## Background
Job shops that turn bar and small blanks on compact CNC lathes lose time tightening chucks by hand. They need a front-mounted three-jaw pneumatic lathe chuck. The spindle's bore must stay free for bar, so nothing may be fitted behind the spindle. The lathe offers two air hoses, and its controls vent both before the spindle starts.

## Goals
- Grip with 17 kN in all at 0.9 MPa and standstill, and keep at least 10 kN at top speed.
- Run at 2,300 rpm, balanced to G6.3.
- Keep its grip with both hoses vented.
- Move each jaw at least 1.8 mm, in under 2 s.
- Grip bar from 8 to 22 mm, and pass 22 mm bar through.
- Carry 5 kg of work without a tailstock.

## Constraints
- Spindle nose: 95 mm short cylindrical register, 4 mm deep, with three M8 screws on a 108 mm circle.
- Air: filtered and oiled, 0.4 to 0.9 MPa, by 8 mm hoses to G1/8 ports. The headstock has an M8 stay for anything that must stand still.
- Top jaws are interchangeable: 1.5 mm x 60° serration, 10 mm slot, M8 screws.
- At most 150 mm from spindle face to jaw front, and 115 mm from the axis to the outermost hose connection.
- At most 12 kg.
- Coolant and chips all day.
- 1,000 chucks a year.
- The maker is a workholding firm with CNC turning, milling, grinding and assembly. Its suppliers cover castings, forgings, heat treatment, surface finishing, sheet cutting, plastic and rubber moulding, and standard parts.

---

## Air must cross to a spinning body, then leave it alone
The hoses stand still and the chuck turns. At 2,300 rpm a 135 mm body has a surface speed of π × 0.135 × 2,300/60 = 16 m/s. A pressurised rubber lip rubbing at that speed would run hot and wear. But air is needed only at standstill, so the seals need touch only then.

Each line ends in a soft ring seal inside a stationary supply ring. Pressure shrinks the seal onto the body, and air passes through holes in it. Once vented, it springs back to a 0.5 mm gap.

The supply ring could bolt to the headstock and need no bearings. Every user would then have to centre it within that gap. I carry it on two thin-section ball bearings, 130 x 146 x 8 mm, on the body, and the stay only stops it turning.

## Holding the grip with no air supply
Two check valves trap the air in the cylinder. Each line lifts its own poppet and also pushes a pilot piston that opens the other, so the opposite chamber vents. The pilot's 11 mm bore gives 95 mm² × 0.6 MPa = 57 N. The poppet seals at about 6.5 mm, so trapped air holds it with 33 mm² × 0.6 MPa = 20 N. Clamping at 0.9 MPa and releasing at 0.4 MPa leaves only 38 N against 30 N, before friction. That release has to be tested, and if it sticks, the pilot needs a wider bore. Until then, users should release at about the clamping pressure.

## Piston and wedge sized together
The piston sits in the body: 108 mm bore, 40 mm hub, 7,904 mm². At 0.9 MPa, less 0.03 MPa of valve loss and 150 N of seal drag, it pulls 6.73 kN; at 0.6 MPa, 4.36 kN.

A wedge turns this into jaw force. At 12°, 9 mm of stroke gives 9 × tan 12° = 1.91 mm per jaw. With friction of 0.1, the force ratio is 1/tan(12° + 5.7°) − 0.1 = 3.03, or 20 kN. The jaws also tilt in their guides, because the work pushes well forward of the wedge. That friction leaves about 18 kN near the chuck face, and less further out.

Three other angles lose:
- At 13° the jaws would move 2.08 mm, but the ratio falls to 2.85. That leaves about 17 kN near the face, with no margin.
- At 20° the ratio is about 2.0, or 13 kN, which misses the target.
- Below 5.7° the wedge would lock itself, but 1.8 mm of jaw travel would need 18 mm of stroke. The lock would also depend on how oily the faces are, and could stick at release.

Trapped air holds the grip instead.

The wedge grips each master jaw by a sloping T-hook. With the jaws closed, 9.5 mm of hook height still bears on two 1.75 mm lips. About 7.3 kN over 33 mm² is roughly 220 MPa. Bending at the lip and hook roots is higher, an estimated 640 MPa, so both pieces are case-hardened 16MnCr5, with 1 mm radii at the hook's neck.

## One steel body around everything
The body carries guides, cylinder, valves and airways. It is turned from tempered 42CrMo4 bar, milled and cross-drilled; its guides are then hardened and ground. A casting would risk pores between neighbouring airways.

The 108 mm cylinder leaves a wall of 10.75 mm at the rear seal track, and the six M6 body screws run through it with 1.7 mm of steel toward the bore and 1.45 mm under the air groove. At release, air on the ring between sleeve and cylinder wall, 0.9 MPa × 8,500 mm² = 7.7 kN, tries to part body and backplate, or 1.3 kN a screw.

The C45 backplate carries the 95 mm register and the M8 threads, and its ground spigot centres the body with 0.01 mm of play. An aluminium sealing disc closes the front chamber. Pressure and the piston's end stop both press it against the body, so its six M4 screws carry neither. A hardened centre sleeve with a 25 mm bore keeps bar away from the moving wedge.

## Keeping the ring light and dry
The supply ring and its cover are turned from 6061 and anodised. The ring alone has about 370 cm³ of metal, so steel would add 1.9 kg and break the 12 kg limit.

A gutter inside each mouth catches coolant and drains it opposite the fittings. A spacer between the outer bearing rings is held by seven screwed plugs, whose points sit in its groove; that groove also takes in grease from two nipples. A closed collar with three set screws holds the front inner ring.

## Jaws that the user can cut
Top jaws are soft C45, milled, and bored to the work. The serration carries the radial load, and two M8 screws reach 11 mm into a T-nut. Master jaw serrations are ground after hardening.

For 8 mm bar the jaws move in by two teeth, and the tip circle then runs from 10 to 6.2 mm. For 22 mm bar they are bored out.

## Air and oil paths
The only cable will be the proximity switch's. Two push-in fittings take the hoses. Airways in the body and backplate are 3.3 and 5 mm holes; seven M4 plugs and the backplate close their drilled ends. A stroke sweeps 71 cm³, about half a litre of free air at 0.6 MPa.

A ball oiler in the face feeds a groove in the sealing disc. Three drillings take oil from there to the guides, and holes in each master jaw carry it on to the wings and hook. Holes from the wedge pockets let spin throw coolant and fines out.

Bought parts are the bearings, wiper, circlip, dowel, O-rings, screws, bleed washers, fittings, nipples and oiler; the proximity switch will join them.

## Assembly and service
1. The bearings, collar and spacer go on the bare body, bearings warm.
2. The wedge goes in from behind and is held back. Each master jaw is pushed in to the end of its guide, and the wedge rises onto the hooks.
3. Sealing disc, piston, circlip, backplate and centre sleeve follow from the rear.
4. Each valve is built and leak-tested as a cartridge, then lowered in from the face under a plate. Its cap is tapped for a puller.
5. The supply ring slides over the face, its cover closes it from behind, and plugs, nipples and fittings go in.
6. T-nuts and top jaws go on last.

To change the front air seal, the chuck is taken off the spindle. The top jaws, cover and plugs come off, then the ring; the bearings stay put. A bleed screw in the face vents the clamping chamber before service. The release chamber traps air too, enough to throw parts out, so a second screw in the face vents that.

## Check against the brief
- **Grip, 17 kN at 0.9 MPa:** to be tested. The estimate is about 18 kN near the face, a margin of only 6%, and work held further out will probably fall short. Grip at the jaws' tips has to be tested too. The wedge must change for such work: 11° with 9.5 mm of stroke would give about 7% more grip and 1.85 mm of travel, and the length has 18 mm to spare. Whether that is enough at the tips has to be worked out before release.
- **Grip at top speed, 10 kN:** to be tested. The jaws lose 3 × 0.46 kg × 0.041 m × (241 rad/s)² = 3.3 kN, leaving about 14.7 kN near the face.
- **2,300 rpm, G6.3:** to be tested. A 9.1 kg rotor may have 240 g mm. Four blind bores offset the valves and airways, and each chuck is trimmed on an arbor.
- **Grip with hoses vented:** missed for now. Leakage has to be tested, and nothing on the chuck signals a slow loss of pressure. A leak could let the work fly, so a spring-loaded pin on the clamping chamber, which spin can't hold back, must trip a proximity switch that stops the spindle. The pin's place and trip pressure have to be worked out, and the lathe needs an input for the switch.
- **Jaw travel, 1.8 mm:** met, 1.91 mm; play in the hooks takes 0.04 mm off.
- **Stroke under 2 s:** to be tested.
- **Bar from 8 to 22 mm:** met, with moved or bored jaws; the bore is 25 mm.
- **5 kg of work:** to be tested with the grip. Its weight is 49 N, against about 7.4 kN of grip at 0.4 MPa and standstill. At top speed only about 4.1 kN of that remains, so a speed limit for each clamping pressure has to be worked out.
- **Spindle, hose, stay and jaw interfaces:** met, with a 95 mm register 4 mm deep and three M8 on 108 mm; G1/8 ports and 8 mm fittings; an M8 hole for the stay; 1.5 mm x 60° serration, 10 mm slot and M8 screws.
- **Length, 150 mm:** met, 132 mm.
- **Radius, 115 mm:** met, 103.6 mm over the fittings.
- **Mass, 12 kg:** met by estimate, 10.5 kg.
- **Coolant and chips:** to be tested. The jaw guides are open at the face, so they depend on oil and cleaning.
- **1,000 a year:** not shown yet. Bar stock and one simple rubber mould per seal suit that number, but the machining time per chuck has to be added up.

The hook and lip roots are the most stressed places and need a fatigue test at 0.9 MPa.

The model that follows doesn't yet have the pressure pin and its switch. They hold up its release, for people's safety.

design.py (build123d, millimetres) builds the pieces and their assembly, and ends with product, the parts list, where each made piece names the folder of its shop programs. Its other words: bodies: what moves as one, the first standing still; joins: how the copies of a body hold; joints: a tree, each at 0 in the pose drawn; holds_by: the pair that keeps a setting, or hand, or load; flexible: thin and springy; stops: copies that meet at the end of a range; couples: gears, screws, belts and cables; followers: pushed along until they touch; springs: their two ends; order: each copy with the way it comes from, and how far; show: about six seconds of the product at work; stands: false if it is held, hung or bolted down; mounted: what a wall, door or bench holds; part_of: the larger machine; yearly: how many are made in a year; spec: the ratings, loads, sizes and flows of such a product; drives: what moves each axis; tools: tool points with their payload. Part 1 of 2:

FILE: design.py
"""Front-mounted three-jaw pneumatic lathe chuck, 5-inch size, with through bore.

Heights count from the mounting face. The front port fills the front chamber and draws the wedge back, which closes
the jaws; the rear port opens them. Two cross-piloted check valves trap the air while the spindle runs.
"""

from collections import namedtuple
from math import cos, pi, radians, sin, sqrt, tan

from build123d import *


# Body
BODY_D, BODY_CHAMFER = 135, 2.5
FACE_Z = 100
BODY_Z = 13  # joint with the backplate
JOURNAL_D, JOURNAL_GRIP = 130, 0.015  # bearing seat, k5
TRACK_D = (BODY_D, 129.5)  # seal tracks, clamp and release; the bearings pass over the rear one without touching
COLLECTOR_W, COLLECTOR_DEPTH = 5, 1  # air grooves under the seals
SLINGER_W = 1.5  # groove whose edge throws coolant into the ring's gutter
CYLINDER_D, CEILING_Z = 108, 44
HUB_D, HUB_ROOF_Z = 40, 95.5
THROUGH_D = 25
FACE_GROOVE_R, FACE_GROOVE_BALL, FACE_GROOVE_DEPTH = 45.25, 3, 0.5
BODY_SCREW_R, BODY_SCREW_SPREAD, BODY_SCREW_SINK, BODY_SCREW_L, BODY_COUNTERBORE = 59, 35, 8, 90, 11
EDGE, EDGE_BREAK = 0.5, 0.3  # lead-ins on bores and spigots
CLOSE = 0.01  # play of the ground spigot that centres the body
SLIDE = 0.04  # play of ground and reamed slides
SLIP = 0.06  # play of turned spigots
FREE = 0.2  # play of loose fits, and where an O-ring bridges the gap

# Jaw guides
JAW_ANGLES = (270, 150, 30)
GUIDE_W, GUIDE_WING_W = 24, 34.5
GUIDE_FLOOR_Z, GUIDE_SHOULDER_Z = 78.5, 90
GUIDE_CUTTER_D, GUIDE_WING_END = 32, 34.3  # in assembly, the wing slot's round end stops a jaw where the wedge picks up its hook
POCKET_W, POCKET_END, POCKET_R, POCKET_Z = 24.4, 36, 8.5, GUIDE_FLOOR_Z + 1  # room for the wedge's lobes
DRAIN_D, POCKET_DRAIN_Y = 4.2, 5.5  # spin empties each pocket into the ring's gutter

# Jaws: x counts from the spindle axis with the jaws open, z from the pitch plane of the serration
SERRATION_Z, SERRATION_PITCH, SERRATION_ANGLE, SERRATION_CREST = 102, 1.5, 60, 0.45  # 1.5 x 60 deg jaw serration
SERRATION_ROOT = SERRATION_PITCH / 4 / tan(radians(SERRATION_ANGLE / 2))
MASTER_X, MASTER_TEETH = 18, 33
MASTER_END = BODY_D / 2  # the outer end is round, and flush with the body
MASTER_W, WING_W, WING_CHAMFER = GUIDE_W - SLIDE, 33, 0.8
MASTER_FOOT = GUIDE_FLOOR_Z - SERRATION_Z + SLIDE / 2
WING_TOP = GUIDE_SHOULDER_Z - SERRATION_Z - SLIDE / 2
UNDERCUT_H, UNDERCUT_DEPTH = 3, 0.5
SLOT_W, SLOT_FLOOR, TEE_W, TEE_TOP, TEE_FLOOR = 10, -13.5, 14, -5, -12  # 10 mm jaw slot
SLOT_END = 41
BLOCK_X, RELIEF_TOP, RELIEF_R = 33.5, -3.5, 2.6  # room for the wedge's lips
JAW_LEAD_IN, INNER_LEAD_IN = 0.5, 1  # on hook and wings, and on the inner end
JAW_X, JAW_L, JAW_W, JAW_H, JAW_CHAMFER = 8, 60, 24, 30, 0.6
JAW_END = JAW_X + JAW_L
NOSE_W, NOSE_ANGLE = 3, 120
NOSE_X = JAW_X + (JAW_W - NOSE_W) / 2 / tan(radians(NOSE_ANGLE / 2))
NOSE_GROOVES, NOSE_GROOVE_Z, NOSE_GROOVE_PITCH, NOSE_GROOVE_W, NOSE_GROOVE_DEPTH = 3, 8.5, 6.5, 3, 2
JAW_TEETH, JAW_STEP = 33, 6
JAW_BASE_X = MASTER_X - 1.5 * SERRATION_PITCH
JAW_BASE_END = JAW_BASE_X + JAW_TEETH * SERRATION_PITCH
JAW_SLOT_DEPTH = 3.5
JAW_SCREW_X, JAW_SCREW_PITCH, JAW_SCREW_L, JAW_SEAT, JAW_COUNTERBORE = 44, 14, 20, 12, 13.5
JAW_SCREWS = (JAW_SCREW_X, JAW_SCREW_X + JAW_SCREW_PITCH)
NUT_END, NUT_TOP, NUT_FOOT, NUT_W, NUT_NECK, NUT_CHAMFER = 66.5, 3, -11.5, 13.6, SLOT_W - SLIDE, 0.8

# Wedge and piston
WEDGE_ANGLE, STROKE = 12, 9
WEDGE_RATIO = tan(radians(WEDGE_ANGLE))
JAW_STROKE = STROKE * WEDGE_RATIO
WEDGE_Z, WEDGE_D, LOBE_H, LOBE_W = 95, 62, 19, 23.6
LOBE_RISE, CROWN_X = 2.5, 12  # the lobes stand proud of the hub, so that 9.5 of each hook bears at the end of the stroke
LOBE_TIP_D, LIP_LEAD_IN = 57, 0.4  # the lobes taper at the wedge's angle, so that their lips pass between hook and block
HOOK_X, HOOK_T, HOOK_W, HOOK_NECK, HOOK_SIDE_PLAY = 17.5, 4.5, 10.5, 5, 0.4
HOOK_ROOT_R = 1  # at both ends of the hook's neck; the wedge's lips are chamfered by as much
SLEEVE_D, SLEEVE_FLANGE_D, SLEEVE_FLANGE_T, SLEEVE_SCREW_R = 29, 52, 3, 20.5
DISC_T, DISC_SCREW_R, DISC_AIR_R, DISC_AIR_D = 7, 48.5, 49, 4
DISC_Z = CEILING_Z - DISC_T
WIPER_D, WIPER_H, WIPER_SINK = 47, 4, 2.5  # keeps what lies in the pockets off the stem's O-ring
FLOOR_Z, SPIGOT_Z, SPIGOT_BORE, SPIGOT_LAND = 16, 20.5, 99, 4.8  # the spigot is a rim round the cylinder's floor
PISTON_Z = FLOOR_Z + STROKE
PISTON_T = DISC_Z - PISTON_Z
PISTON_BOSS_D, PISTON_RELIEF, PISTON_RECESS_D, PISTON_RECESS = 60, 0.7, 50, 6
STEM_D, STEM_Z = 36, 26
STEM_CLIP_GROOVE_D, STEM_CLIP_T, STEM_CLIP_W, STEM_CLIP_LUG, STEM_CLIP_EYE = 34, 1.75, 4, 5.6, 2.5  # DIN 471 36 x 1.75
CLIP_PLAY = 0.1

# Backplate: short cylindrical register 95 H7 with three M8 on 108, as for 125 mm lathe chucks
REGISTER_D, REGISTER_DEPTH, MOUNT_PCD, MOUNT_THREAD = 95, 4, 108, 9
FEED_R, FEED_Z = 42, 8.5
DOWEL_D, DOWEL_L, DOWEL_IN, DOWEL_R = 4, 10, 6, 59  # clocks the air feed to the body

# Oil runs from the oiler to a ring groove in the sealing disc, and up to each master jaw's foot, wings and hook
OIL_RING_R, OIL_RING_W, OIL_RING_DEPTH, OIL_SWING = 39.25, 2.5, 1.5, 10
OILWAY_D, OIL_FEED_D, JAW_OIL_D = 4.2, 3, 1.8
JAW_OIL_X, JAW_OIL_Y, JAW_OIL_Z, JAW_OIL_DEPTH = OIL_RING_R + JAW_STROKE / 2, 14, MASTER_FOOT + 4, 1

# Blind bores opposite the valves and airways balance the rotor: radius, angle, mouth height, diameter, depth.
# Each chuck is then spun on an arbor and trimmed to G6.3 at the top speed, with drill spots in the backplate's rim
TOP_RPM = 2300
BALANCE = [*[(31, 90 + s * 17, CEILING_Z, 10, 44) for s in (-1, 1)], (59, 50, BODY_Z, 6, 24), (49, 21.6, CEILING_Z, 7, 26.7)]  # the last offsets the release bleed

# Supply ring
RING_D, RING_H, RING_TOP, RING_CHAMFER, RING_REAR_CHAMFER = 170, 66, 73, 2.5, 1
RING_Z = RING_TOP - RING_H
RING_GAP = 0.5  # between the ring and all that turns in it
RING_ROW_Z, PORT_OFFSET, PORT_ANGLE = 39, 20, 234.5
PORT_Z = (RING_ROW_Z + PORT_OFFSET, RING_ROW_Z - PORT_OFFSET)  # clamp, release
PORT_THREAD, PORT_PITCH, PORT_CORE, PORT_SPOT_D, PORT_SPOT = 9.728, 0.907, 8.8, 17, 0.6  # G1/8, tapped through the wall
NIPPLE_ANGLES, NIPPLE_WELL_D, NIPPLE_WELL = (PORT_ANGLE, PORT_ANGLE + 60), 19, 7
STAY_ANGLE, STAY_Z, STAY_MOUTH_D = PORT_ANGLE + 90, 21, 8.8  # tapped M8 for the stay that keeps the ring from turning
LOCKS, LOCK_D, LOCK_PITCH, LOCK_L, LOCK_SINK, LOCK_HEX, LOCK_SOCKET = 7, 14, 1.5, 7.5, 0.4, 6, 3.5
LOCK_ANGLES = [PORT_ANGLE + (k + 0.5) * 360 / LOCKS for k in range(LOCKS)]
DOG_D = 5

# Inside the ring, which slides on and off over the chuck's face while the bearings stay on the body
BEARING_D, BEARING_W, BEARING_INNER_D, BEARING_OUTER_BORE = 146, 8, 135.5, 141  # thin section 130 x 146 x 8
BEARING_PLAY, COVER_SEAT_D = 0.02, 147  # H7 for the standing outer rings; the wider bore takes the cover's front O-ring past the port
SPACER_W, SPACER_BORE, SPACER_GROOVE_D, GREASE_D = 8, 138, 142, 3
GREASE_HOLES = LOCKS + 1  # the dog points part the spacer's groove; however the spacer lies, each part has a hole
SPACER_Z = RING_ROW_Z - SPACER_W / 2
BEARING_Z = (SPACER_Z + SPACER_W, SPACER_Z - BEARING_W)
SHOULDER_Z = BEARING_Z[0] + BEARING_W
# A closed collar between the inner rings holds the front bearing; a split ring this large would lift out at speed.
KEEPER_D, KEEPER_SCREW, KEEPER_SCREW_L, KEEPER_GROOVE_W = 137, 3, 4, 3.4
KEEPER_ANGLES = JAW_ANGLES
# The profile seals are moulded oversize. Squeezed into their grooves they spring outward with 0.03 N a mm, against 0.01
# of friction at the lips, and the groove's floor, not the moulded diameter, sets their running gap
SEAL_W, SEAL_H, SEAL_GAP, SEAL_PRELOAD, SEAL_PLAY = 11, 5.5, 0.5, 0.7, 0.2
SEAL_BASE, SEAL_LIP, SEAL_SPREAD, SEAL_HOLES, SEAL_HOLE_D = 2.3, 1, 0.25, 12, 2
# A gutter inside each mouth of the ring catches coolant; it drains opposite the fittings, which point up on the lathe
GUTTER_Z, GUTTER_W, GUTTER_DEPTH, COVER_GUTTER_Z, COVER_GUTTER_W = 68.5, 4, 4, 3, 3
DRAIN_ANGLE, DRAIN_SPREAD, GUTTER_DRAIN_D = PORT_ANGLE - 180, 6, 3.5
COVER_D, COVER_T, COVER_SCREW_R, COVER_SCREW_ANGLE, COVER_AIR_D, COVER_DRAIN_D = 166, 3, 77.5, PORT_ANGLE + 15, 4, 2.5

# Face plates, oiler and bleed screws
VALVE_ANGLES, VALVE_R = (330, 210), 31  # clamp, release
PLATE_R, PLATE_END_R, PLATE_SCREW_Y, PLATE_T, PLATE_GAP = 12.5, 5.5, 14, 3, 0.15
PLATE_Z = FACE_Z - PLATE_T
SERVICE_ANGLE, OILER_R, OILER_D, OILER_L = 90, 45, 10, 12
BLEED_WELL_D, BLEED_WELL = 10, 7
BLEED_REACH = 23  # from the release valve to the release chamber's bleed screw

# Check valves and airways
# A valve's cavity widens in steps, so that no O-ring is squeezed while it passes a cross hole.
VALVE_D, VALVE_STEPS, VALVE_Z = (16, 17, 18), (12, 20), 47  # outlet, inlet, pilot; other heights count from the floor
BUSHING_H, BUSHING_WAISTS, BUSHING_THREAD, BUSHING_PITCH, BUSHING_TAP = 36, (14, 14, 15.4), 14, 1, 8
VALVE_BORE, INLET_BORE, SEAT_D = 11, 9, 4.2
FOOT_D, FOOT_T, FOOT_PRESS, FOOT_PIN_D, FOOT_PIN = 11.8, 2, 0.02, 4.4, 1.5  # the spring seat, which shuts the cartridge
SEAT_Z, SEAT_T, PILOT_STOP_Z, PILOT_MOUTH_Z = 10.5, 2.5, 16, 24.6
BUSHING_LANDS = ((8.5, 12.5), (16.5, 20.5), (28, BUSHING_H))
BUSHING_PORTS, BUSHING_PORT_D = (7, 14.5, 26.2), 2.5
POPPET_LIFT, POPPET_HEAD_D, POPPET_SKIRT, POPPET_BOSS_D, POPPET_ROOT_D, POPPET_BOSS = 1.5, 8.5, 3, 5.6, 4.8, 1.2
POPPET_Z = FOOT_T + POPPET_LIFT
POPPET_H = SEAT_Z - POPPET_Z
POPPET_POCKET_D, POPPET_POCKET, POPPET_VENT_D, POPPET_VENT_Z = 6, 4.7, 1.2, 3.9
SPRING_D, SPRING_WIRE, SPRING_COILS, SPRING_FREE = 5.6, 0.4, 3, 8
SPRING_FITTED = POPPET_LIFT + POPPET_POCKET
PILOT_GAP, PILOT_HEAD, PILOT_NOSE_D, PILOT_TAIL_D = 0.5, 6.4, 2.5, 5
PILOT_STROKE = POPPET_LIFT + PILOT_GAP
PILOT_Z = SEAT_Z + PILOT_GAP
PILOT_NOSE = PILOT_STOP_Z + PILOT_STROKE - PILOT_Z
CAP_SEAL_Z, CAP_THREAD, CAP_SPIGOT, CAP_UNDERCUT = 3, 8, 6.5, 0.7
PILOT_L = BUSHING_H - CAP_SPIGOT - PILOT_Z
CAP_H = PLATE_Z - VALVE_Z - BUSHING_H - FREE  # the plate seats on the body, not on the cap
AIR_D, RISER_D, RISER_R, RISER_SWING = 3.3, 5, 58.5, 20
OUTLET_Z, INLET_Z, PILOT_PORT_Z = 48.8, 62.6, 70  # heights in the body
PLUG_SINK, PLUG_THREAD = 0.5, 8.5

# O-rings (bore, cord) and their grooves by cord (depth, width)
PISTON_SEAL, PISTON_HUB_SEAL, WEDGE_SEAL = (102, 3), (33, 1.5), (29, 2)
DISC_FACE_SEAL, STEM_SEAL, SPIGOT_SEAL, SLEEVE_SEAL = (84, 2), (40, 2), (105, 1.5), (29, 2)
VALVE_SEALS, PILOT_SEAL, POPPET_SEAL, RISER_SEAL = ((13, 1.5), (14, 1.5), (15, 1.5)), (8, 1.5), (5, 1.5), (5, 1)
COVER_SEALS = ((144, 1), (145, 1))  # before and behind the release port
GROOVES = {1: (0.75, 1.4), 1.5: (1.2, 2), 2: (1.6, 2.7), 3: (2.55, 3.5)}
WEDGE_SEAL_Z = DISC_Z + 4

# Screws by thread: pitch, clearance hole, head diameter, socket
PITCH = {3: 0.5, 4: 0.7, 5: 0.8, 6: 1, 8: 1.25}
CLEARANCE = {4: 4.5, 6: 6.6, 8: 9}
HEAD = {5: 8.5, 6: 10, 8: 13}
SOCKET = {4: 2.5, 5: 4, 6: 5, 8: 6}
COUNTERSINK_D, PLATE_SCREW_L, DISC_SCREW_L, COVER_SCREW_L, SLEEVE_SCREW_L, BLEED_SCREW_L = 9, 8, 12, 10, 8, 10

UP, DOWN = Vector(0, 0, 1), Vector(0, 0, -1)
ON_BASE = (Align.CENTER, Align.CENTER, Align.MIN)
Drilling = namedtuple("Drilling", "at along d depth tap tap_depth", defaults=(0, 0))


def polar(r, angle, z=0):
    return Vector(r * cos(radians(angle)), r * sin(radians(angle)), z)


def radial(r, angle, z):
    """A place on the ring's side, with its z pointing outward."""
    return Plane(polar(r, angle, z), x_dir=UP, z_dir=polar(1, angle)).location


def tapped(at, along, size, length):
    """A blind tapped hole for a screw that reaches so far into it."""
    pitch = PITCH[size]
    return Drilling(at, along, round(size - pitch, 1), length + 3.5 * pitch, size, length + 1.5 * pitch)


def drill(holes, lead=0):
    """Cuts Drillings; lead starts them outside a face that they enter at a slant."""
    for hole in holes:
        with Locations(Plane(hole.at - hole.along * lead, z_dir=hole.along)):
            Cylinder(hole.d / 2, hole.depth + lead, align=ON_BASE, mode=Mode.SUBTRACT)
            if hole.tap:
                Cylinder(hole.tap / 2, hole.tap_depth + lead, align=ON_BASE, mode=Mode.SUBTRACT)


def outline(points, plane=Plane.XZ):
    with BuildSketch(plane) as sketch:
        with BuildLine():
            Polyline(*points, close=True)
        make_face()
    return sketch.sketch


def groove(r, floor, z0, z1):
    """Corners of a square groove in a turned face of radius r."""
    return [(r, z0), (floor, z0), (floor, z1), (r, z1)]


def shaft_groove(r, bore, seal, z):
    """O-ring groove in a shaft of radius r that seals against a bore."""
    depth, width = GROOVES[seal[1]]
    return groove(r, bore / 2 - depth, z - width / 2, z + width / 2)


def bore_groove(r, shaft, seal, z):
    """O-ring groove in a bore of radius r that seals against a shaft."""
    depth, width = GROOVES[seal[1]]
    return groove(r, shaft / 2 + depth, z + width / 2, z - width / 2)


def lozenge(gap=0):
    with BuildSketch() as sketch:
        with BuildLine():
            r, end = PLATE_R + gap, PLATE_END_R + gap
            rise = (PLATE_R - PLATE_END_R) / PLATE_SCREW_Y
            run = sqrt(1 - rise**2)
            for s in (1, -1):
                ThreePointArc((s * r * run, -r * rise), (s * r, 0), (s * r * run, r * rise))
                y = s * (PLATE_SCREW_Y + end * rise)
                ThreePointArc((-end * run, y), (0, s * (PLATE_SCREW_Y + end)), (end * run, y))
                Line((r * run, s * r * rise), (end * run, y))
                Line((-r * run, s * r * rise), (-end * run, y))
        make_face()
    return sketch.sketch


def serration(start, teeth, side):
    """Zigzag of a serration from crest to crest; side is 1 for teeth that point up."""
    half = (SERRATION_ROOT + SERRATION_CREST) * tan(radians(SERRATION_ANGLE / 2))
    points = [(start, side * SERRATION_CREST)]
    for k in range(teeth):
        x = start + (k + 0.5) * SERRATION_PITCH
        points += [(x - half, side * SERRATION_CREST), (x, -side * SERRATION_ROOT), (x + half, side * SERRATION_CREST)]
    return points + [(start + teeth * SERRATION_PITCH, side * SERRATION_CREST)]


def hook_x(z, offset):
    """Radius of a wedge face at a height over the serration; offset counts squarely from the groove's floor."""
    return HOOK_X + offset / cos(radians(WEDGE_ANGLE)) + (WEDGE_Z - SERRATION_Z - z) * WEDGE_RATIO


def to_radius(start, way, r):
    """Distance from start along a level direction to the cylinder of radius r."""
    ahead = start.X * way.X + start.Y * way.Y
    return sqrt(ahead**2 + r**2 - start.X**2 - start.Y**2) - ahead


def airway(mouth, goal, past=0, d=AIR_D):
    return Drilling(mouth, (goal - mouth).normalized(), d, (goal - mouth).length + past)


def gallery(goal, angle, surface, past=0, rise=0):
    """An airway from a diameter of the outside to goal, tapped for a sealing plug."""
    way = polar(1, angle)
    return airway(goal + way * to_radius(goal, way, surface / 2) - UP * rise, goal, past)._replace(tap=4, tap_depth=PLUG_THREAD)


def ramp(step):
    """Length of a 30 degree lead-in over a step in radius."""
    return step / tan(radians(30))


BODY_SCREWS = [polar(BODY_SCREW_R, a + s * BODY_SCREW_SPREAD) for a in JAW_ANGLES for s in (1, -1)]
DISC_SCREWS = [polar(DISC_SCREW_R, 60 * k) for k in range(6)]
DISC_AIR = [polar(DISC_AIR_R, 30 + 60 * k) for k in range(6)]
SLEEVE_SCREWS = [polar(SLEEVE_SCREW_R, a) for a in JAW_ANGLES]
COVER_SCREWS = [polar(COVER_SCREW_R, COVER_SCREW_ANGLE + 60 * k) for k in range(6)]
MOUNT_HOLES = [polar(MOUNT_PCD / 2, a) for a in JAW_ANGLES]
VALVES = [polar(VALVE_R, a) for a in VALVE_ANGLES]
PLATE_SCREWS = [v + polar(s * PLATE_SCREW_Y, a + 90) for v, a in zip(VALVES, VALVE_ANGLES) for s in (1, -1)]
BLEED, OILER = polar(VALVE_R, SERVICE_ANGLE), polar(OILER_R, SERVICE_ANGLE)
BLEEDS = [BLEED, VALVES[1] + polar(BLEED_REACH, VALVE_ANGLES[1] - RISER_SWING)]  # clamp, release

# Airways. Two risers carry the release line forward: to the clamp valve's pilot and the release valve's
# inlet. The clamp line meets the other two ports directly. A downcomer joins the release valve to the rear chamber.
RISER_WAYS = [polar(1, a + RISER_SWING) for a in VALVE_ANGLES]
RISERS = [v + way * to_radius(v, way, RISER_R) for v, way in zip(VALVES, RISER_WAYS)]
RISER_TOPS = (PILOT_PORT_Z, PORT_Z[0])
DOWNCOMER = polar(RISER_R, VALVE_ANGLES[1])
COLLECTOR_R = [d / 2 - COLLECTOR_DEPTH for d in TRACK_D]
GALLERIES = [
    gallery(VALVES[0] + UP * PILOT_PORT_Z, VALVE_ANGLES[0] + RISER_SWING, BODY_D),
    gallery(VALVES[1] + UP * INLET_Z, VALVE_ANGLES[1] + RISER_SWING, 2 * COLLECTOR_R[0], rise=INLET_Z - PORT_Z[0]),
    *[gallery(v + UP * OUTLET_Z, a, JOURNAL_D) for v, a in zip(VALVES, VALVE_ANGLES)],
    gallery(BLEED + UP * OUTLET_Z, SERVICE_ANGLE, JOURNAL_D),
    gallery(VALVES[1] + UP * OUTLET_Z, VALVE_ANGLES[1] - RISER_SWING, JOURNAL_D),  # passes the release bleed
]
OPEN_AIRWAYS = [
    airway(polar(COLLECTOR_R[0], VALVE_ANGLES[0], PORT_Z[0]), VALVES[0] + UP * INLET_Z),
    airway(polar(COLLECTOR_R[0], VALVE_ANGLES[1], PORT_Z[0]), polar(VALVE_R + VALVE_D[2] / 2, VALVE_ANGLES[1], PILOT_PORT_Z), past=AIR_D),
    *[airway(r.normalized() * COLLECTOR_R[1] + UP * PORT_Z[1], r + UP * PORT_Z[1]) for r in RISERS],
]
AIR_PAST = 2  # an axial airway's run past the one that it meets
REAR_AIRWAYS = [Drilling(p + UP * BODY_Z, UP, RISER_D, top + AIR_PAST - BODY_Z) for p, top in zip([*RISERS, DOWNCOMER], [*RISER_TOPS, OUTLET_Z])]
CEILING_AIRWAYS = [Drilling(polar(DISC_AIR_R, a, CEILING_Z), UP, AIR_D, OUTLET_Z + AIR_PAST - CEILING_Z) for a in (VALVE_ANGLES[0], SERVICE_ANGLE)]
FEED_GALLERY = gallery(polar(FEED_R, VALVE_ANGLES[1], FEED_Z), VALVE_ANGLES[1], TRACK_D[1] - FREE, past=AIR_PAST)

OILWAY = airway(polar(OIL_RING_R, SERVICE_ANGLE + OIL_SWING, CEILING_Z), OILER + UP * (FACE_Z - OILER_L), past=1, d=OILWAY_D)
OIL_FEEDS = [Drilling(polar(OIL_RING_R, a, CEILING_Z), UP, OIL_FEED_D, GUIDE_FLOOR_Z + 1 - CEILING_Z) for a in JAW_ANGLES]
DRAIN_STARTS = [polar(POCKET_END - DRAIN_D / 2, a, GUTTER_Z) + polar(POCKET_DRAIN_Y, a + 90) for a in JAW_ANGLES]
POCKET_DRAINS = [airway(p + polar(to_radius(p, polar(1, a), BODY_D / 2), a), p, d=DRAIN_D) for p, a in zip(DRAIN_STARTS, JAW_ANGLES)]
BALANCE_BORES = [Drilling(polar(r, angle, z), UP, d, depth) for r, angle, z, d, depth in BALANCE]

DISC_TAPS = [tapped(p + UP * CEILING_Z, UP, 4, DISC_SCREW_L - DISC_T) for p in DISC_SCREWS]
PLATE_TAPS = [tapped(p + UP * PLATE_Z, DOWN, 4, PLATE_SCREW_L - PLATE_T) for p in PLATE_SCREWS]
BLEED_TAPS = [Drilling(p + UP * (FACE_Z - BLEED_WELL), DOWN, 4.2, FACE_Z - BLEED_WELL - OUTLET_Z + AIR_PAST, 5, BLEED_SCREW_L + 1) for p in BLEEDS]
DOWEL_HOLE = Drilling(polar(DOWEL_R, SERVICE_ANGLE, BODY_Z), UP, DOWEL_D, DOWEL_IN + 1.5)
DOWEL_SOCKET = Drilling(DOWEL_HOLE.at, DOWN, DOWEL_D + FREE, DOWEL_L - DOWEL_IN + 1)

BODY_R, JOURNAL_R, REAR_TRACK_R, KEEPER_GROOVE_R = BODY_D / 2, (JOURNAL_D + JOURNAL_GRIP) / 2, TRACK_D[1] / 2, JOURNAL_D / 2 - 1
COLLECTORS = [groove(d / 2, floor, z - COLLECTOR_W / 2, z + COLLECTOR_W / 2) for d, floor, z in zip(TRACK_D, COLLECTOR_R, PORT_Z)]
KEEPER_GROOVE = groove(JOURNAL_R, KEEPER_GROOVE_R, RING_ROW_Z - KEEPER_GROOVE_W / 2, RING_ROW_Z + KEEPER_GROOVE_W / 2)
SLINGER = groove(BODY_R, COLLECTOR_R[0], GUTTER_Z - GUTTER_W / 2, GUTTER_Z - GUTTER_W / 2 + SLINGER_W)
BODY_TAIL = [(REAR_TRACK_R - EDGE, BODY_Z), (REAR_TRACK_R, BODY_Z + EDGE)]
BODY_STEP = [(REAR_TRACK_R, BEARING_Z[1] - 1), (JOURNAL_R, BEARING_Z[1])]
BODY_SHOULDER = [(JOURNAL_R, SHOULDER_Z), (BODY_R, SHOULDER_Z)]
BODY_RIM = [(BODY_R, FACE_Z - BODY_CHAMFER), (BODY_R - BODY_CHAMFER, FACE_Z)]
WIPER_Z = CEILING_Z - WIPER_SINK
WIPER_ROOF_Z, WIPER_ROOM_R = WIPER_Z + WIPER_H + CLIP_PLAY, WIPER_D / 2 + FREE
BODY_CYLINDER = [(CYLINDER_D / 2 + EDGE_BREAK, BODY_Z), (CYLINDER_D / 2, BODY_Z + 0.8), (CYLINDER_D / 2, CEILING_Z)]
BODY_HUB = [(WIPER_ROOM_R, CEILING_Z), (WIPER_ROOM_R, WIPER_ROOF_Z), (HUB_D / 2 + EDGE, WIPER_ROOF_Z), (HUB_D / 2, WIPER_ROOF_Z + EDGE), (HUB_D / 2, HUB_ROOF_Z)]
# Each bore of a valve's cavity: radius, and the height at which its lead-in ends
CAVITY = [(d / 2, z) for d, z in zip(VALVE_D, (*[VALVE_Z + step for step in VALVE_STEPS], PLATE_Z - ramp(EDGE)))]


def make_body():
    with BuildPart() as body:
        outside = [*BODY_TAIL, *COLLECTORS[1], *BODY_STEP, *KEEPER_GROOVE, *BODY_SHOULDER, *COLLECTORS[0], *SLINGER, *BODY_RIM]
        revolve(outline([*outside, (THROUGH_D / 2, FACE_Z), (THROUGH_D / 2, HUB_ROOF_Z), *(BODY_CYLINDER + BODY_HUB)[::-1]]), Axis.Z)
        with Locations((0, 0, FACE_Z + FACE_GROOVE_BALL / 2 - FACE_GROOVE_DEPTH)):
            Torus(FACE_GROOVE_R, FACE_GROOVE_BALL / 2, mode=Mode.SUBTRACT)
        # T-guides, and pockets for the wedge under them
        with BuildSketch(Plane.XY.offset(GUIDE_FLOOR_Z)):
            with PolarLocations(0, 3, JAW_ANGLES[0]):
                Rectangle(BODY_D, GUIDE_W, align=(Align.MIN, Align.CENTER))
        extrude(amount=FACE_Z - GUIDE_FLOOR_Z, mode=Mode.SUBTRACT)
        with BuildSketch(Plane.XY.offset(GUIDE_FLOOR_Z)):
            with PolarLocations(GUIDE_WING_END - GUIDE_CUTTER_D / 2, 3, JAW_ANGLES[0]):
                RectangleRounded(BODY_D, GUIDE_WING_W, GUIDE_CUTTER_D / 2, align=(Align.MIN, Align.CENTER))
        extrude(amount=GUIDE_SHOULDER_Z - GUIDE_FLOOR_Z, mode=Mode.SUBTRACT)
        with BuildSketch(Plane.XY.offset(CEILING_Z)):
            with PolarLocations(0, 3, JAW_ANGLES[0]):
                RectangleRounded(POCKET_END, POCKET_W, POCKET_R, align=(Align.MIN, Align.CENTER))
        extrude(amount=POCKET_Z - CEILING_Z, mode=Mode.SUBTRACT)
        # Plate pockets and valve bores
        for valve, angle in zip(VALVES, VALVE_ANGLES):
            extrude(Pos(valve + UP * PLATE_Z) * Rot(0, 0, angle) * lozenge(PLATE_GAP), PLATE_T, dir=UP, mode=Mode.SUBTRACT)
            steps = [point for r, z in CAVITY for point in ((r, z), (r + EDGE, z + ramp(EDGE)))]
            revolve(Pos(valve) * outline([(0, VALVE_Z), (CAVITY[0][0], VALVE_Z), *steps, (0, PLATE_Z)]), Axis(valve, UP), mode=Mode.SUBTRACT)
        # Face screws, bleed screws and oiler
        with Locations(*[p + UP * FACE_Z for p in BODY_SCREWS]):
            CounterBoreHole(CLEARANCE[6] / 2, BODY_COUNTERBORE / 2, BODY_SCREW_SINK)
            CounterSinkHole(CLEARANCE[6] / 2, BODY_COUNTERBORE / 2 + EDGE_BREAK, BODY_SCREW_SINK, 90)
        drill([Drilling(p + UP * FACE_Z, DOWN, BLEED_WELL_D, BLEED_WELL) for p in BLEEDS] + BLEED_TAPS)
        drill([Drilling(OILER + UP * FACE_Z, DOWN, OILER_D, OILER_L)])
        # Airways and tapped holes
        drill([Drilling(hole.at, UP, RISER_SEAL[0] + 2 * RISER_SEAL[1], GROOVES[RISER_SEAL[1]][0]) for hole in REAR_AIRWAYS])
        drill(REAR_AIRWAYS + CEILING_AIRWAYS + DISC_TAPS + PLATE_TAPS + [DOWEL_HOLE])
        drill(GALLERIES + OPEN_AIRWAYS, lead=1.2)
        # Oilways, drains and balance
        drill([OILWAY, *POCKET_DRAINS], lead=1.2)
        drill(OIL_FEEDS + BALANCE_BORES)
    return body.part


SPIGOT_R = (CYLINDER_D - CLOSE) / 2
SPIGOT_SEAL_Z = BODY_Z + SPIGOT_LAND + GROOVES[SPIGOT_SEAL[1]][1] / 2
SPIGOT_GROOVE = shaft_groove(SPIGOT_R, CYLINDER_D, SPIGOT_SEAL, SPIGOT_SEAL_Z)
SLEEVE_SEAT_Z = REGISTER_DEPTH + SLEEVE_FLANGE_T
BACKPLATE_R = REAR_TRACK_R - FREE / 2
SPIGOT_INSIDE = [(SPIGOT_BORE / 2, SPIGOT_Z), (SPIGOT_BORE / 2, FLOOR_Z)]
BACKPLATE_RECESS = [
    (REGISTER_D / 2 + EDGE, 0), (REGISTER_D / 2, EDGE), (REGISTER_D / 2, REGISTER_DEPTH),
    ((SLEEVE_FLANGE_D + FREE) / 2, REGISTER_DEPTH), ((SLEEVE_FLANGE_D + FREE) / 2, SLEEVE_SEAT_Z),
    *bore_groove(SLEEVE_D / 2, SLEEVE_D, SLEEVE_SEAL, SLEEVE_SEAT_Z + GROOVES[SLEEVE_SEAL[1]][1] / 2)[-2::-1], (SLEEVE_D / 2, FLOOR_Z),
]
MOUNT_TAPS = [Drilling(p, UP, 6.8, MOUNT_THREAD + 2, 8, MOUNT_THREAD) for p in MOUNT_HOLES]
SLEEVE_TAPS = [tapped(p + UP * SLEEVE_SEAT_Z, UP, 4, SLEEVE_SCREW_L - SLEEVE_FLANGE_T) for p in SLEEVE_SCREWS]
FEED_HOLES = [Drilling(DOWNCOMER + UP * BODY_Z, DOWN, AIR_D, BODY_Z - FEED_Z + 0.5), Drilling(polar(FEED_R, VALVE_ANGLES[1], FLOOR_Z), DOWN, AIR_D, FLOOR_Z - FEED_Z + 0.5)]


def make_backplate():
    with BuildPart() as plate:
        rim = [(BACKPLATE_R - EDGE, 0), (BACKPLATE_R, EDGE), (BACKPLATE_R, BODY_Z), (SPIGOT_R, BODY_Z), *SPIGOT_GROOVE, (SPIGOT_R, SPIGOT_Z - EDGE_BREAK), (SPIGOT_R - EDGE_BREAK, SPIGOT_Z)]
        revolve(outline(rim + SPIGOT_INSIDE + BACKPLATE_RECESS[::-1]), Axis.Z)
        with Locations(*[p + UP * BODY_Z for p in BODY_SCREWS]):
            Hole(6 / 2)
        drill(MOUNT_TAPS + SLEEVE_TAPS + FEED_HOLES + [FEED_GALLERY, DOWEL_SOCKET])
    return plate.part


DISC_R, DISC_BORE_R = (CYLINDER_D - FREE) / 2, (HUB_D + FREE) / 2
STEM_SEAL_Z = (DISC_T - WIPER_SINK) / 2
DISC_GROOVE = bore_groove(DISC_BORE_R, HUB_D, STEM_SEAL, STEM_SEAL_Z)
DISC_SEAT = [(WIPER_D / 2 + EDGE_BREAK, DISC_T), (WIPER_D / 2, DISC_T - EDGE_BREAK), (WIPER_D / 2, DISC_T - WIPER_SINK), (DISC_BORE_R + EDGE_BREAK, DISC_T - WIPER_SINK), (DISC_BORE_R, DISC_T - WIPER_SINK - EDGE_BREAK)]
DISC_FACE_GROOVES = [(OIL_RING_R - OIL_RING_W / 2, OIL_RING_DEPTH, OIL_RING_W), (DISC_FACE_SEAL[0] / 2, *GROOVES[DISC_FACE_SEAL[1]])]  # oil, O-ring: inner radius, depth, width


def make_sealing_disc():
    with BuildPart() as disc:
        rim = [(DISC_R - EDGE, 0), (DISC_R, EDGE), (DISC_R, DISC_T - EDGE), (DISC_R - EDGE, DISC_T)]
        revolve(outline([*rim, *DISC_SEAT, *DISC_GROOVE, (DISC_BORE_R, 0)]), Axis.Z)
        for inner, depth, width in DISC_FACE_GROOVES:
            with BuildSketch(Plane.XY.offset(DISC_T)):
                Circle(inner + width)
                Circle(inner, mode=Mode.SUBTRACT)
            extrude(amount=-depth, mode=Mode.SUBTRACT)
        with Locations(*[Plane(p, z_dir=DOWN) for p in DISC_SCREWS]):
            CounterSinkHole(CLEARANCE[4] / 2, COUNTERSINK_D / 2, counter_sink_angle=90)
        with Locations(*DISC_AIR):
            Hole(DISC_AIR_D / 2)
    return disc.part


PISTON_R, PISTON_HUB_Z = (CYLINDER_D - FREE) / 2, (PISTON_RECESS + PISTON_T) / 2
PISTON_STEP_R, PISTON_STEP = SPIGOT_BORE / 2 - EDGE, SPIGOT_Z - FLOOR_Z + EDGE_BREAK  # clears the backplate's spigot
PISTON_SEAL_Z = (PISTON_STEP + PISTON_T - PISTON_RELIEF) / 2
PISTON_GROOVE = shaft_groove(PISTON_R, CYLINDER_D, PISTON_SEAL, PISTON_SEAL_Z)
PISTON_BOSS = [(PISTON_BOSS_D / 2, 0), (PISTON_BOSS_D / 2 + PISTON_RELIEF, PISTON_RELIEF)]
PISTON_REAR = [*PISTON_BOSS, (PISTON_STEP_R, PISTON_RELIEF), (PISTON_STEP_R, PISTON_STEP), (PISTON_R - EDGE, PISTON_STEP), (PISTON_R, PISTON_STEP + EDGE)]
PISTON_FRONT = [(r, PISTON_T - z) for r, z in (*PISTON_BOSS, (PISTON_R - EDGE, PISTON_RELIEF), (PISTON_R, PISTON_RELIEF + EDGE))]
PISTON_MOUTH = [(STEM_D / 2 + EDGE, PISTON_T), (STEM_D / 2, PISTON_T - ramp(EDGE))]


def make_piston():
    with BuildPart() as piston:
        bore = [*PISTON_MOUTH, (STEM_D / 2, PISTON_RECESS), (PISTON_RECESS_D / 2, PISTON_RECESS), (PISTON_RECESS_D / 2, 0)]
        revolve(outline(PISTON_REAR + PISTON_GROOVE + PISTON_FRONT[::-1] + bore), Axis.Z)
    return piston.part


# The wedge's heights count from the front face of its hub.
WEDGE_L, WEDGE_SHOULDER = WEDGE_Z - STEM_Z, DISC_Z - WEDGE_Z
WEDGE_HUB_R, WEDGE_STEM_R, WEDGE_BORE_R = (HUB_D - SLIDE) / 2, (STEM_D - SLIP) / 2, (SLEEVE_D + FREE) / 2
STEM_CLIP_Z = PISTON_Z + PISTON_RECESS - STEM_CLIP_T
STEM_GROOVE = groove(WEDGE_STEM_R, STEM_CLIP_GROOVE_D / 2, STEM_CLIP_Z - CLIP_PLAY - WEDGE_Z, STEM_CLIP_Z + STEM_CLIP_T - WEDGE_Z)
STEM_SEAL_GROOVE = shaft_groove(WEDGE_STEM_R, STEM_D, PISTON_HUB_SEAL, PISTON_Z + PISTON_HUB_Z - WEDGE_Z)
WEDGE_GROOVE = bore_groove(WEDGE_BORE_R, SLEEVE_D, WEDGE_SEAL, WEDGE_SEAL_Z - WEDGE_Z)
WEDGE_STEM = [(WEDGE_STEM_R - EDGE, -WEDGE_L), (WEDGE_STEM_R, EDGE - WEDGE_L)]
WEDGE_HUB = [(WEDGE_STEM_R, WEDGE_SHOULDER), (WEDGE_HUB_R - EDGE_BREAK, WEDGE_SHOULDER), (WEDGE_HUB_R, WEDGE_SHOULDER + 0.8), (WEDGE_HUB_R, -LOBE_H)]
WEDGE_MOUTH = [(WEDGE_BORE_R + EDGE_BREAK, -WEDGE_L), (WEDGE_BORE_R, 1 - WEDGE_L)]
WEDGE_NECK_D, LOBE_FILLET = 37.6, 3.2
LOBE_TAPER = [(LOBE_TIP_D / 2, LOBE_RISE), (WEDGE_D / 2, LOBE_RISE - (WEDGE_D - LOBE_TIP_D) / 2 / WEDGE_RATIO)]
SLOPES = [Plane(Rot(0, 0, angle) * Pos(HOOK_X, 0, 0) * Rot(0, -WEDGE_ANGLE, 0)) for angle in (0, 120, 240)]


def wedge_head():
    with BuildSketch() as head:
        with PolarLocations(0, 3):
            Rectangle(WEDGE_D, LOBE_W, align=(Align.MIN, Align.CENTER))
        Circle(WEDGE_D / 2, mode=Mode.INTERSECT)
        Circle(WEDGE_NECK_D / 2)
        fillet([v for v in head.vertices() if Vector(v).length < HUB_D / 2], LOBE_FILLET)
    return head.sketch


def make_wedge():
    with BuildPart() as wedge:
        revolve(outline([*WEDGE_STEM, *STEM_GROOVE, *STEM_SEAL_GROOVE, *WEDGE_HUB, (WEDGE_BORE_R, -LOBE_H), *WEDGE_GROOVE, *WEDGE_MOUTH[::-1]]), Axis.Z)
        extrude(wedge_head(), LOBE_H, dir=DOWN)
        with BuildSketch():
            with PolarLocations(CROWN_X, 3):
                Rectangle(WEDGE_D, LOBE_W, align=(Align.MIN, Align.CENTER))
            Circle(WEDGE_D / 2, mode=Mode.INTERSECT)
        extrude(amount=LOBE_RISE)
        Hole(WEDGE_BORE_R)
        revolve(outline([*LOBE_TAPER, (WEDGE_D, LOBE_TAPER[1][1]), (WEDGE_D, LOBE_RISE)]), Axis.Z, mode=Mode.SUBTRACT)
        # Three sloping T-grooves, fully round at the roots of their lips, which are chamfered to clear the hook's roots
        with BuildSketch(*SLOPES):
            with Locations((HOOK_T / 2, 0)):
                SlotCenterToCenter(HOOK_W, HOOK_T, rotation=90)
            Rectangle(WEDGE_D / 2, HOOK_NECK, align=(Align.MIN, Align.CENTER))
            with Locations((HOOK_T, 0)):
                RegularPolygon(HOOK_NECK / 2 + HOOK_ROOT_R, 4)
        extrude(amount=2 * LOBE_H, both=True, mode=Mode.SUBTRACT)
        mouth = HOOK_NECK / 2 + LIP_LEAD_IN
        for slope in SLOPES:
            way = slope.origin.normalized()
            across = Plane(way * (HOOK_X + HOOK_T / 2), x_dir=slope.y_dir, z_dir=way)
            extrude(outline([(mouth, LOBE_RISE), (-mouth, LOBE_RISE), (0, LOBE_RISE - mouth)], across), WEDGE_D / 2, dir=way, mode=Mode.SUBTRACT)
    return wedge.part


SLEEVE_L, SLEEVE_R, SLEEVE_MOUTH = WEDGE_Z - REGISTER_DEPTH, (SLEEVE_D - SLIDE) / 2, 1
SLEEVE_TUBE = [(SLEEVE_R - 0.7, SLEEVE_L), (SLEEVE_R, SLEEVE_L - 2), (SLEEVE_R, SLEEVE_FLANGE_T)]
SLEEVE_FLANGE = [(SLEEVE_FLANGE_D / 2 - EDGE_BREAK, SLEEVE_FLANGE_T), (SLEEVE_FLANGE_D / 2, SLEEVE_FLANGE_T - EDGE_BREAK), (SLEEVE_FLANGE_D / 2, 0)]


def make_centre_sleeve():  # fitted from the rear, as the face has no centre cover
    with BuildPart() as sleeve:
        revolve(outline([*SLEEVE_TUBE, *SLEEVE_FLANGE, (THROUGH_D / 2 + SLEEVE_MOUTH, 0), (THROUGH_D / 2, SLEEVE_MOUTH), (THROUGH_D / 2, SLEEVE_L)]), Axis.Z)
        with Locations(*[Plane(p, z_dir=DOWN) for p in SLEEVE_SCREWS]):
            CounterSinkHole(CLEARANCE[4] / 2, COUNTERSINK_D / 2, SLEEVE_FLANGE_T, 90)
    return sleeve.part


HOOK_FRONT, HOOK_BACK = SLIDE / 2, HOOK_T - SLIDE / 2
HOOK_KNEE = WEDGE_Z - SERRATION_Z - (MASTER_X - hook_x(WEDGE_Z - SERRATION_Z, HOOK_FRONT)) / WEDGE_RATIO
RUN_OUT_X, RUN_OUT_Z = 23.3, RELIEF_TOP - RELIEF_R  # takes the lip's front edge, and the grinding wheel
HOOK_OIL_END = Vector(JAW_OIL_X, 0, JAW_OIL_Z)
HOOK_OILWAY = airway(Vector(hook_x(JAW_OIL_Z, HOOK_FRONT), 0, JAW_OIL_Z), HOOK_OIL_END, past=JAW_OIL_D / 2, d=JAW_OIL_D)
JAW_OIL_HOLES = [Drilling(Vector(JAW_OIL_X, y, MASTER_FOOT), UP, JAW_OIL_D, top + JAW_OIL_D / 2 - MASTER_FOOT) for y, top in ((0, JAW_OIL_Z), (JAW_OIL_Y, WING_TOP), (-JAW_OIL_Y, WING_TOP))]


def hook_relief(front):
    """Side view of the room for a wedge's lip, from a sloping face back to the jaw's block."""
    with BuildSketch() as relief:
        low = MASTER_FOOT - 4
        Polygon((hook_x(low, front), low), (BLOCK_X, low), (BLOCK_X, RELIEF_TOP), (hook_x(RELIEF_TOP, front), RELIEF_TOP), align=None)
        fillet(relief.vertices().group_by(Axis.Y)[-1], RELIEF_R)
    return relief.sketch


def neck_pocket(plane, way):
    """The room beside the hook's neck, with its run-out, lead-ins on hook and block, and a root radius all round"""
    with BuildPart() as pocket:
        with BuildSketch(plane):
            add(hook_relief(HOOK_BACK))
            with Locations((RUN_OUT_X + RELIEF_R / 2, RUN_OUT_Z)):
                SlotCenterToCenter(RELIEF_R, 2 * RELIEF_R)
            hook, block = Vector(hook_x(MASTER_FOOT, HOOK_BACK), MASTER_FOOT), Vector(BLOCK_X, MASTER_FOOT)
            mouth = [hook + polar(JAW_LEAD_IN, 90 + WEDGE_ANGLE), block + polar(JAW_LEAD_IN, 90)]
            flares = [point + polar(HOOK_W, angle) for point, angle in zip(mouth, (225 + WEDGE_ANGLE / 2, 315))]
            Polygon(*flares, *mouth[::-1], align=None)
        extrude(amount=WING_W, dir=(0, way, 0))
        fillet(pocket.faces().sort_by(Axis.Y)[::way][0].edges(), HOOK_ROOT_R)
    return pocket.part


def make_master_jaw():
    with BuildPart() as jaw:
        side = [(hook_x(MASTER_FOOT, HOOK_FRONT), MASTER_FOOT), (MASTER_X, HOOK_KNEE), *serration(MASTER_X, MASTER_TEETH, 1), (MASTER_END, MASTER_FOOT)]
        extrude(outline(side), MASTER_W / 2, both=True)
        wing = [(WING_W / 2, MASTER_FOOT), (WING_W / 2, WING_TOP - WING_CHAMFER), (WING_W / 2 - WING_CHAMFER, WING_TOP)]
        extrude(outline(wing + [(-y, z) for y, z in wing[::-1]], Plane.YZ.offset(BLOCK_X)), MASTER_END - BLOCK_X, dir=(1, 0, 0))
        Cylinder(MASTER_END, BODY_D, mode=Mode.INTERSECT)
        for s in (1, -1):
            # Grinding undercut over the wing
            with Locations((MASTER_END, s * MASTER_W / 2, WING_TOP)):
                Box(MASTER_END, 2 * UNDERCUT_DEPTH, UNDERCUT_H, align=(Align.MAX, Align.CENTER, Align.MIN), mode=Mode.SUBTRACT)
            # Sloping T-hook
            flank, neck = Plane.XZ.offset(s * HOOK_W / 2), Plane.XZ.offset(s * (HOOK_NECK - HOOK_SIDE_PLAY) / 2)
            extrude(flank * hook_relief(-HOOK_T), WING_W, dir=(0, -s, 0), mode=Mode.SUBTRACT)
            add(neck_pocket(neck, -s), mode=Mode.SUBTRACT)
        # Lead-ins on the foot of the hook's front, the wings' noses and the inner end
        across = jaw.edges().filter_by(Axis.Y).filter_by_position(Axis.X, MASTER_X, hook_x(MASTER_FOOT, EDGE))
        chamfer(across.group_by(Axis.Z)[0], JAW_LEAD_IN)
        upright = jaw.edges().filter_by(Axis.Z).group_by(Axis.X)[0].filter_by(lambda e: abs(e.center().Y) > HOOK_W)
        chamfer(upright, INNER_LEAD_IN)
        for s in (1, -1):
            nose = [(BLOCK_X, WING_TOP - JAW_LEAD_IN), (BLOCK_X + JAW_LEAD_IN, WING_TOP), (BLOCK_X, WING_TOP)]
            extrude(outline(nose, Plane.XZ.offset(s * MASTER_W / 2)), WING_W, dir=(0, -s, 0), mode=Mode.SUBTRACT)
        # Oil groove across the foot, with drillings to the wings and the hook
        with BuildSketch(Plane.XY.offset(MASTER_FOOT)):
            with Locations((JAW_OIL_X, 0)):
                SlotCenterToCenter(2 * JAW_OIL_Y, OIL_FEED_D, rotation=90)
        extrude(amount=JAW_OIL_DEPTH, mode=Mode.SUBTRACT)
        drill([HOOK_OILWAY, *JAW_OIL_HOLES], lead=1)
        # Slot for the T-nut
        for width, floor, top in ((SLOT_W, SLOT_FLOOR, 1), (TEE_W, TEE_FLOOR, TEE_TOP)):
            with BuildSketch(Plane.XY.offset(floor)):
                with Locations((MASTER_END, 0)):
                    SlotCenterToCenter(2 * (MASTER_END - SLOT_END), width)
            extrude(amount=top - floor, mode=Mode.SUBTRACT)
    return jaw.part


JAW_PLAN = [(JAW_X, -NOSE_W / 2), (NOSE_X, -JAW_W / 2), (JAW_END, -JAW_W / 2), (JAW_END, JAW_W / 2), (NOSE_X, JAW_W / 2), (JAW_X, NOSE_W / 2)]
NOSE_GROOVE_FLOORS = [NOSE_GROOVE_Z + k * NOSE_GROOVE_PITCH for k in range(NOSE_GROOVES)]
JAW_BORE_CHAMFER = 0.2


def make_top_jaw():
    with BuildPart() as jaw:
        extrude(outline(JAW_PLAN, Plane.XY.offset(JAW_STEP)), JAW_H - JAW_STEP, dir=UP)
        chamfer(jaw.edges().group_by(Axis.Z)[-1], JAW_CHAMFER)
        extrude(outline([*serration(JAW_BASE_X, JAW_TEETH, -1), (JAW_BASE_END, JAW_STEP), (JAW_BASE_X, JAW_STEP)]), JAW_W / 2, both=True)
        Box(2 * JAW_END, SLOT_W, 2 * JAW_SLOT_DEPTH, mode=Mode.SUBTRACT)
        with Locations(*[(JAW_X, 0, z) for z in NOSE_GROOVE_FLOORS]):
            Box(2 * NOSE_GROOVE_DEPTH, JAW_W, NOSE_GROOVE_W, align=ON_BASE, mode=Mode.SUBTRACT)
        with Locations(*[(x, 0, JAW_H) for x in JAW_SCREWS]):
            CounterBoreHole(CLEARANCE[8] / 2, JAW_COUNTERBORE / 2, JAW_H - JAW_SEAT)
            CounterSinkHole(CLEARANCE[8] / 2, JAW_COUNTERBORE / 2 + JAW_BORE_CHAMFER, JAW_H - JAW_SEAT, 90)
    return jaw.part

def make_t_nut():
    with BuildPart() as nut:
        for width, low, high in ((NUT_W, NUT_FOOT, TEE_TOP), (NUT_NECK, TEE_TOP, NUT_TOP)):
            with BuildSketch(Plane.XY.offset(low)):
                with Locations((JAW_SCREW_X, 0)):
                    Circle(width / 2)
                    Rectangle(NUT_END - JAW_SCREW_X, width, align=(Align.MIN, Align.CENTER))
            extrude(amount=high - low)
        chamfer(nut.edges().group_by(Axis.Z)[0], NUT_CHAMFER)
        with Locations(*[(x, 0, NUT_TOP) for x in JAW_SCREWS]):
            Hole(8 / 2)
    return nut.part


def make_face_plate():
    with BuildPart() as plate:
        extrude(lozenge(), PLATE_T, dir=UP)
        with Locations((0, PLATE_SCREW_Y, PLATE_T), (0, -PLATE_SCREW_Y, PLATE_T)):
            CounterSinkHole(CLEARANCE[4] / 2, COUNTERSINK_D / 2, counter_sink_angle=90)
    return plate.part


RING_R, SEAT_R, COVER_SEAT_R = RING_D / 2, (BEARING_D + BEARING_PLAY) / 2, COVER_SEAT_D / 2
LAND_R = [d / 2 + RING_GAP for d in TRACK_D]
SEAL_FLOOR_R = [d / 2 + SEAL_GAP + SEAL_H for d in TRACK_D]
RING_OUTSIDE = [(RING_R - RING_REAR_CHAMFER, RING_Z), (RING_R, RING_Z + RING_REAR_CHAMFER), (RING_R, RING_TOP - RING_CHAMFER), (RING_R - RING_CHAMFER, RING_TOP)]
RING_STEP_Z = PORT_Z[1] + PORT_THREAD / 2
RING_BORE = [
    (COVER_D / 2, RING_Z), (COVER_D / 2, RING_Z + COVER_T), (COVER_SEAT_R + EDGE, RING_Z + COVER_T), (COVER_SEAT_R, RING_Z + COVER_T + ramp(EDGE)),
    (COVER_SEAT_R, RING_STEP_Z), (SEAT_R, RING_STEP_Z + ramp(EDGE)), (SEAT_R, SHOULDER_Z),
    (BEARING_OUTER_BORE / 2, SHOULDER_Z), (BEARING_OUTER_BORE / 2, SHOULDER_Z + EDGE), (LAND_R[0], SHOULDER_Z + EDGE),
]
RING_GROOVE = groove(LAND_R[0], SEAL_FLOOR_R[0], PORT_Z[0] - SEAL_W / 2, PORT_Z[0] + SEAL_W / 2)
RING_GUTTER = groove(LAND_R[0], LAND_R[0] + GUTTER_DEPTH, GUTTER_Z - GUTTER_W / 2, GUTTER_Z + GUTTER_W / 2)
RING_WALL = RING_R - BEARING_D / 2
POCKET_DEPTH, POCKET_THREAD = RING_WALL - 1, RING_WALL - 3.3  # tapped pockets leave the bore whole
COVER_TAPS = [tapped(p + UP * (RING_Z + COVER_T), UP, 4, COVER_SCREW_L - COVER_T) for p in COVER_SCREWS]
# Radial holes by kind: steps of (diameter, depth)
PORT_STEPS = [(PORT_SPOT_D, PORT_SPOT), (PORT_THREAD, RING_WALL + 1)]
LOCK_STEPS = [(LOCK_D, POCKET_THREAD), (LOCK_D - LOCK_PITCH, POCKET_DEPTH), (DOG_D + 0.5, RING_WALL + 1)]
NIPPLE_STEPS = [(NIPPLE_WELL_D, NIPPLE_WELL), (6, RING_WALL + 1)]
STAY_TAP = Drilling(polar(RING_R, STAY_ANGLE, STAY_Z), polar(-1, STAY_ANGLE), 6.8, 10, 8, 8)
RING_DRAINS = [Drilling(polar(RING_R, a, GUTTER_Z), polar(-1, a), GUTTER_DRAIN_D, RING_R - LAND_R[0] - GUTTER_DEPTH + 1) for a in (DRAIN_ANGLE - DRAIN_SPREAD, DRAIN_ANGLE, DRAIN_ANGLE + DRAIN_SPREAD)]
GREASE_RELIEF = Drilling(polar(RING_R, DRAIN_ANGLE + 180 / LOCKS, RING_ROW_Z), polar(-1, DRAIN_ANGLE + 180 / LOCKS), GREASE_D / 2, RING_WALL + 1)
LOCK_MOUTH_D, NIPPLE_MOUTH_D = LOCK_D + 1.4, NIPPLE_WELL_D + 0.8


def make_supply_ring():
    with BuildPart() as ring:
        revolve(outline(RING_OUTSIDE + [*RING_BORE, *RING_GROOVE, *RING_GUTTER, (LAND_R[0], RING_TOP)][::-1]), Axis.Z)
        with Locations(*[radial(RING_R, PORT_ANGLE, z) for z in PORT_Z]):
            for d, depth in PORT_STEPS:
                Hole(d / 2, depth)
        for angles, steps, mouth in ((LOCK_ANGLES, LOCK_STEPS, LOCK_MOUTH_D), (NIPPLE_ANGLES, NIPPLE_STEPS, NIPPLE_MOUTH_D)):
            with Locations(*[radial(RING_R, a, RING_ROW_Z) for a in angles]):
                for d, depth in steps:
                    Hole(d / 2, depth)
                CounterSinkHole(DOG_D / 2, mouth / 2, POCKET_DEPTH, 90)
        with Locations(radial(RING_R, STAY_ANGLE, STAY_Z)):
            CounterSinkHole(STAY_TAP.d / 2, STAY_MOUTH_D / 2, STAY_TAP.depth, 90)
        drill([*COVER_TAPS, STAY_TAP, *RING_DRAINS, GREASE_RELIEF])
    return ring.part


SEAL_R = [d / 2 + SEAL_GAP + SEAL_PRELOAD for d in TRACK_D]  # as moulded


def seal_section(r):
    base, tip = SEAL_W / 2 - SEAL_PLAY, SEAL_W / 2 + SEAL_SPREAD
    half = [(r, base - EDGE_BREAK), (r + EDGE_BREAK, base), (r + SEAL_BASE, base), (r + SEAL_H, tip), (r + SEAL_H, tip - SEAL_LIP), (r + SEAL_BASE, base - SEAL_LIP)]
    return outline(half + [(x, -z) for x, z in half[::-1]])


def profile_seal(r):
    """The lips press on the groove's walls, and line pressure shrinks the base onto the body. Drawn unsqueezed"""
    with BuildPart() as seal:
        revolve(seal_section(r), Axis.Z)
        with Locations(*[radial(r + SEAL_BASE, k * 360 / SEAL_HOLES, 0) for k in range(SEAL_HOLES)]):
            Hole(SEAL_HOLE_D / 2, SEAL_BASE + 1)
    return seal.part


def make_profile_seal():
    return profile_seal(SEAL_R[0])


def make_rear_profile_seal():
    return profile_seal(SEAL_R[1])


INSERT_R = (BEARING_D - SLIP) / 2
SPACER_GROOVE = groove(INSERT_R, SPACER_GROOVE_D / 2, (SPACER_W - DOG_D - CLIP_PLAY) / 2, (SPACER_W + DOG_D + CLIP_PLAY) / 2)


def make_bearing_spacer():
    with BuildPart() as spacer:
        revolve(outline([(INSERT_R - EDGE_BREAK, 0), (INSERT_R, EDGE_BREAK), *SPACER_GROOVE, (INSERT_R, SPACER_W - EDGE_BREAK), (INSERT_R - EDGE_BREAK, SPACER_W), (SPACER_BORE / 2, SPACER_W), (SPACER_BORE / 2, 0)]), Axis.Z)
        with Locations(*[radial(SPACER_GROOVE_D / 2, k * 360 / GREASE_HOLES, SPACER_W / 2) for k in range(GREASE_HOLES)]):
            Hole(GREASE_D / 2, INSERT_R - SPACER_BORE / 2)
    return spacer.part


KEEPER_BORE = JOURNAL_D + SLIP
KEEPER_WALL = (KEEPER_D - KEEPER_BORE) / 2
KEEPER_TAPS = [Drilling(polar(KEEPER_D / 2, a, SPACER_W / 2), polar(-1, a), KEEPER_SCREW - PITCH[KEEPER_SCREW], KEEPER_WALL + 2.5, KEEPER_SCREW, KEEPER_WALL + 1.5) for a in KEEPER_ANGLES]


def make_bearing_collar():
    with BuildPart() as collar:
        Cylinder(KEEPER_D / 2, SPACER_W, align=ON_BASE)
        Hole(KEEPER_BORE / 2)
        chamfer(collar.edges().filter_by(GeomType.CIRCLE), EDGE_BREAK)
        drill(KEEPER_TAPS)
    return collar.part
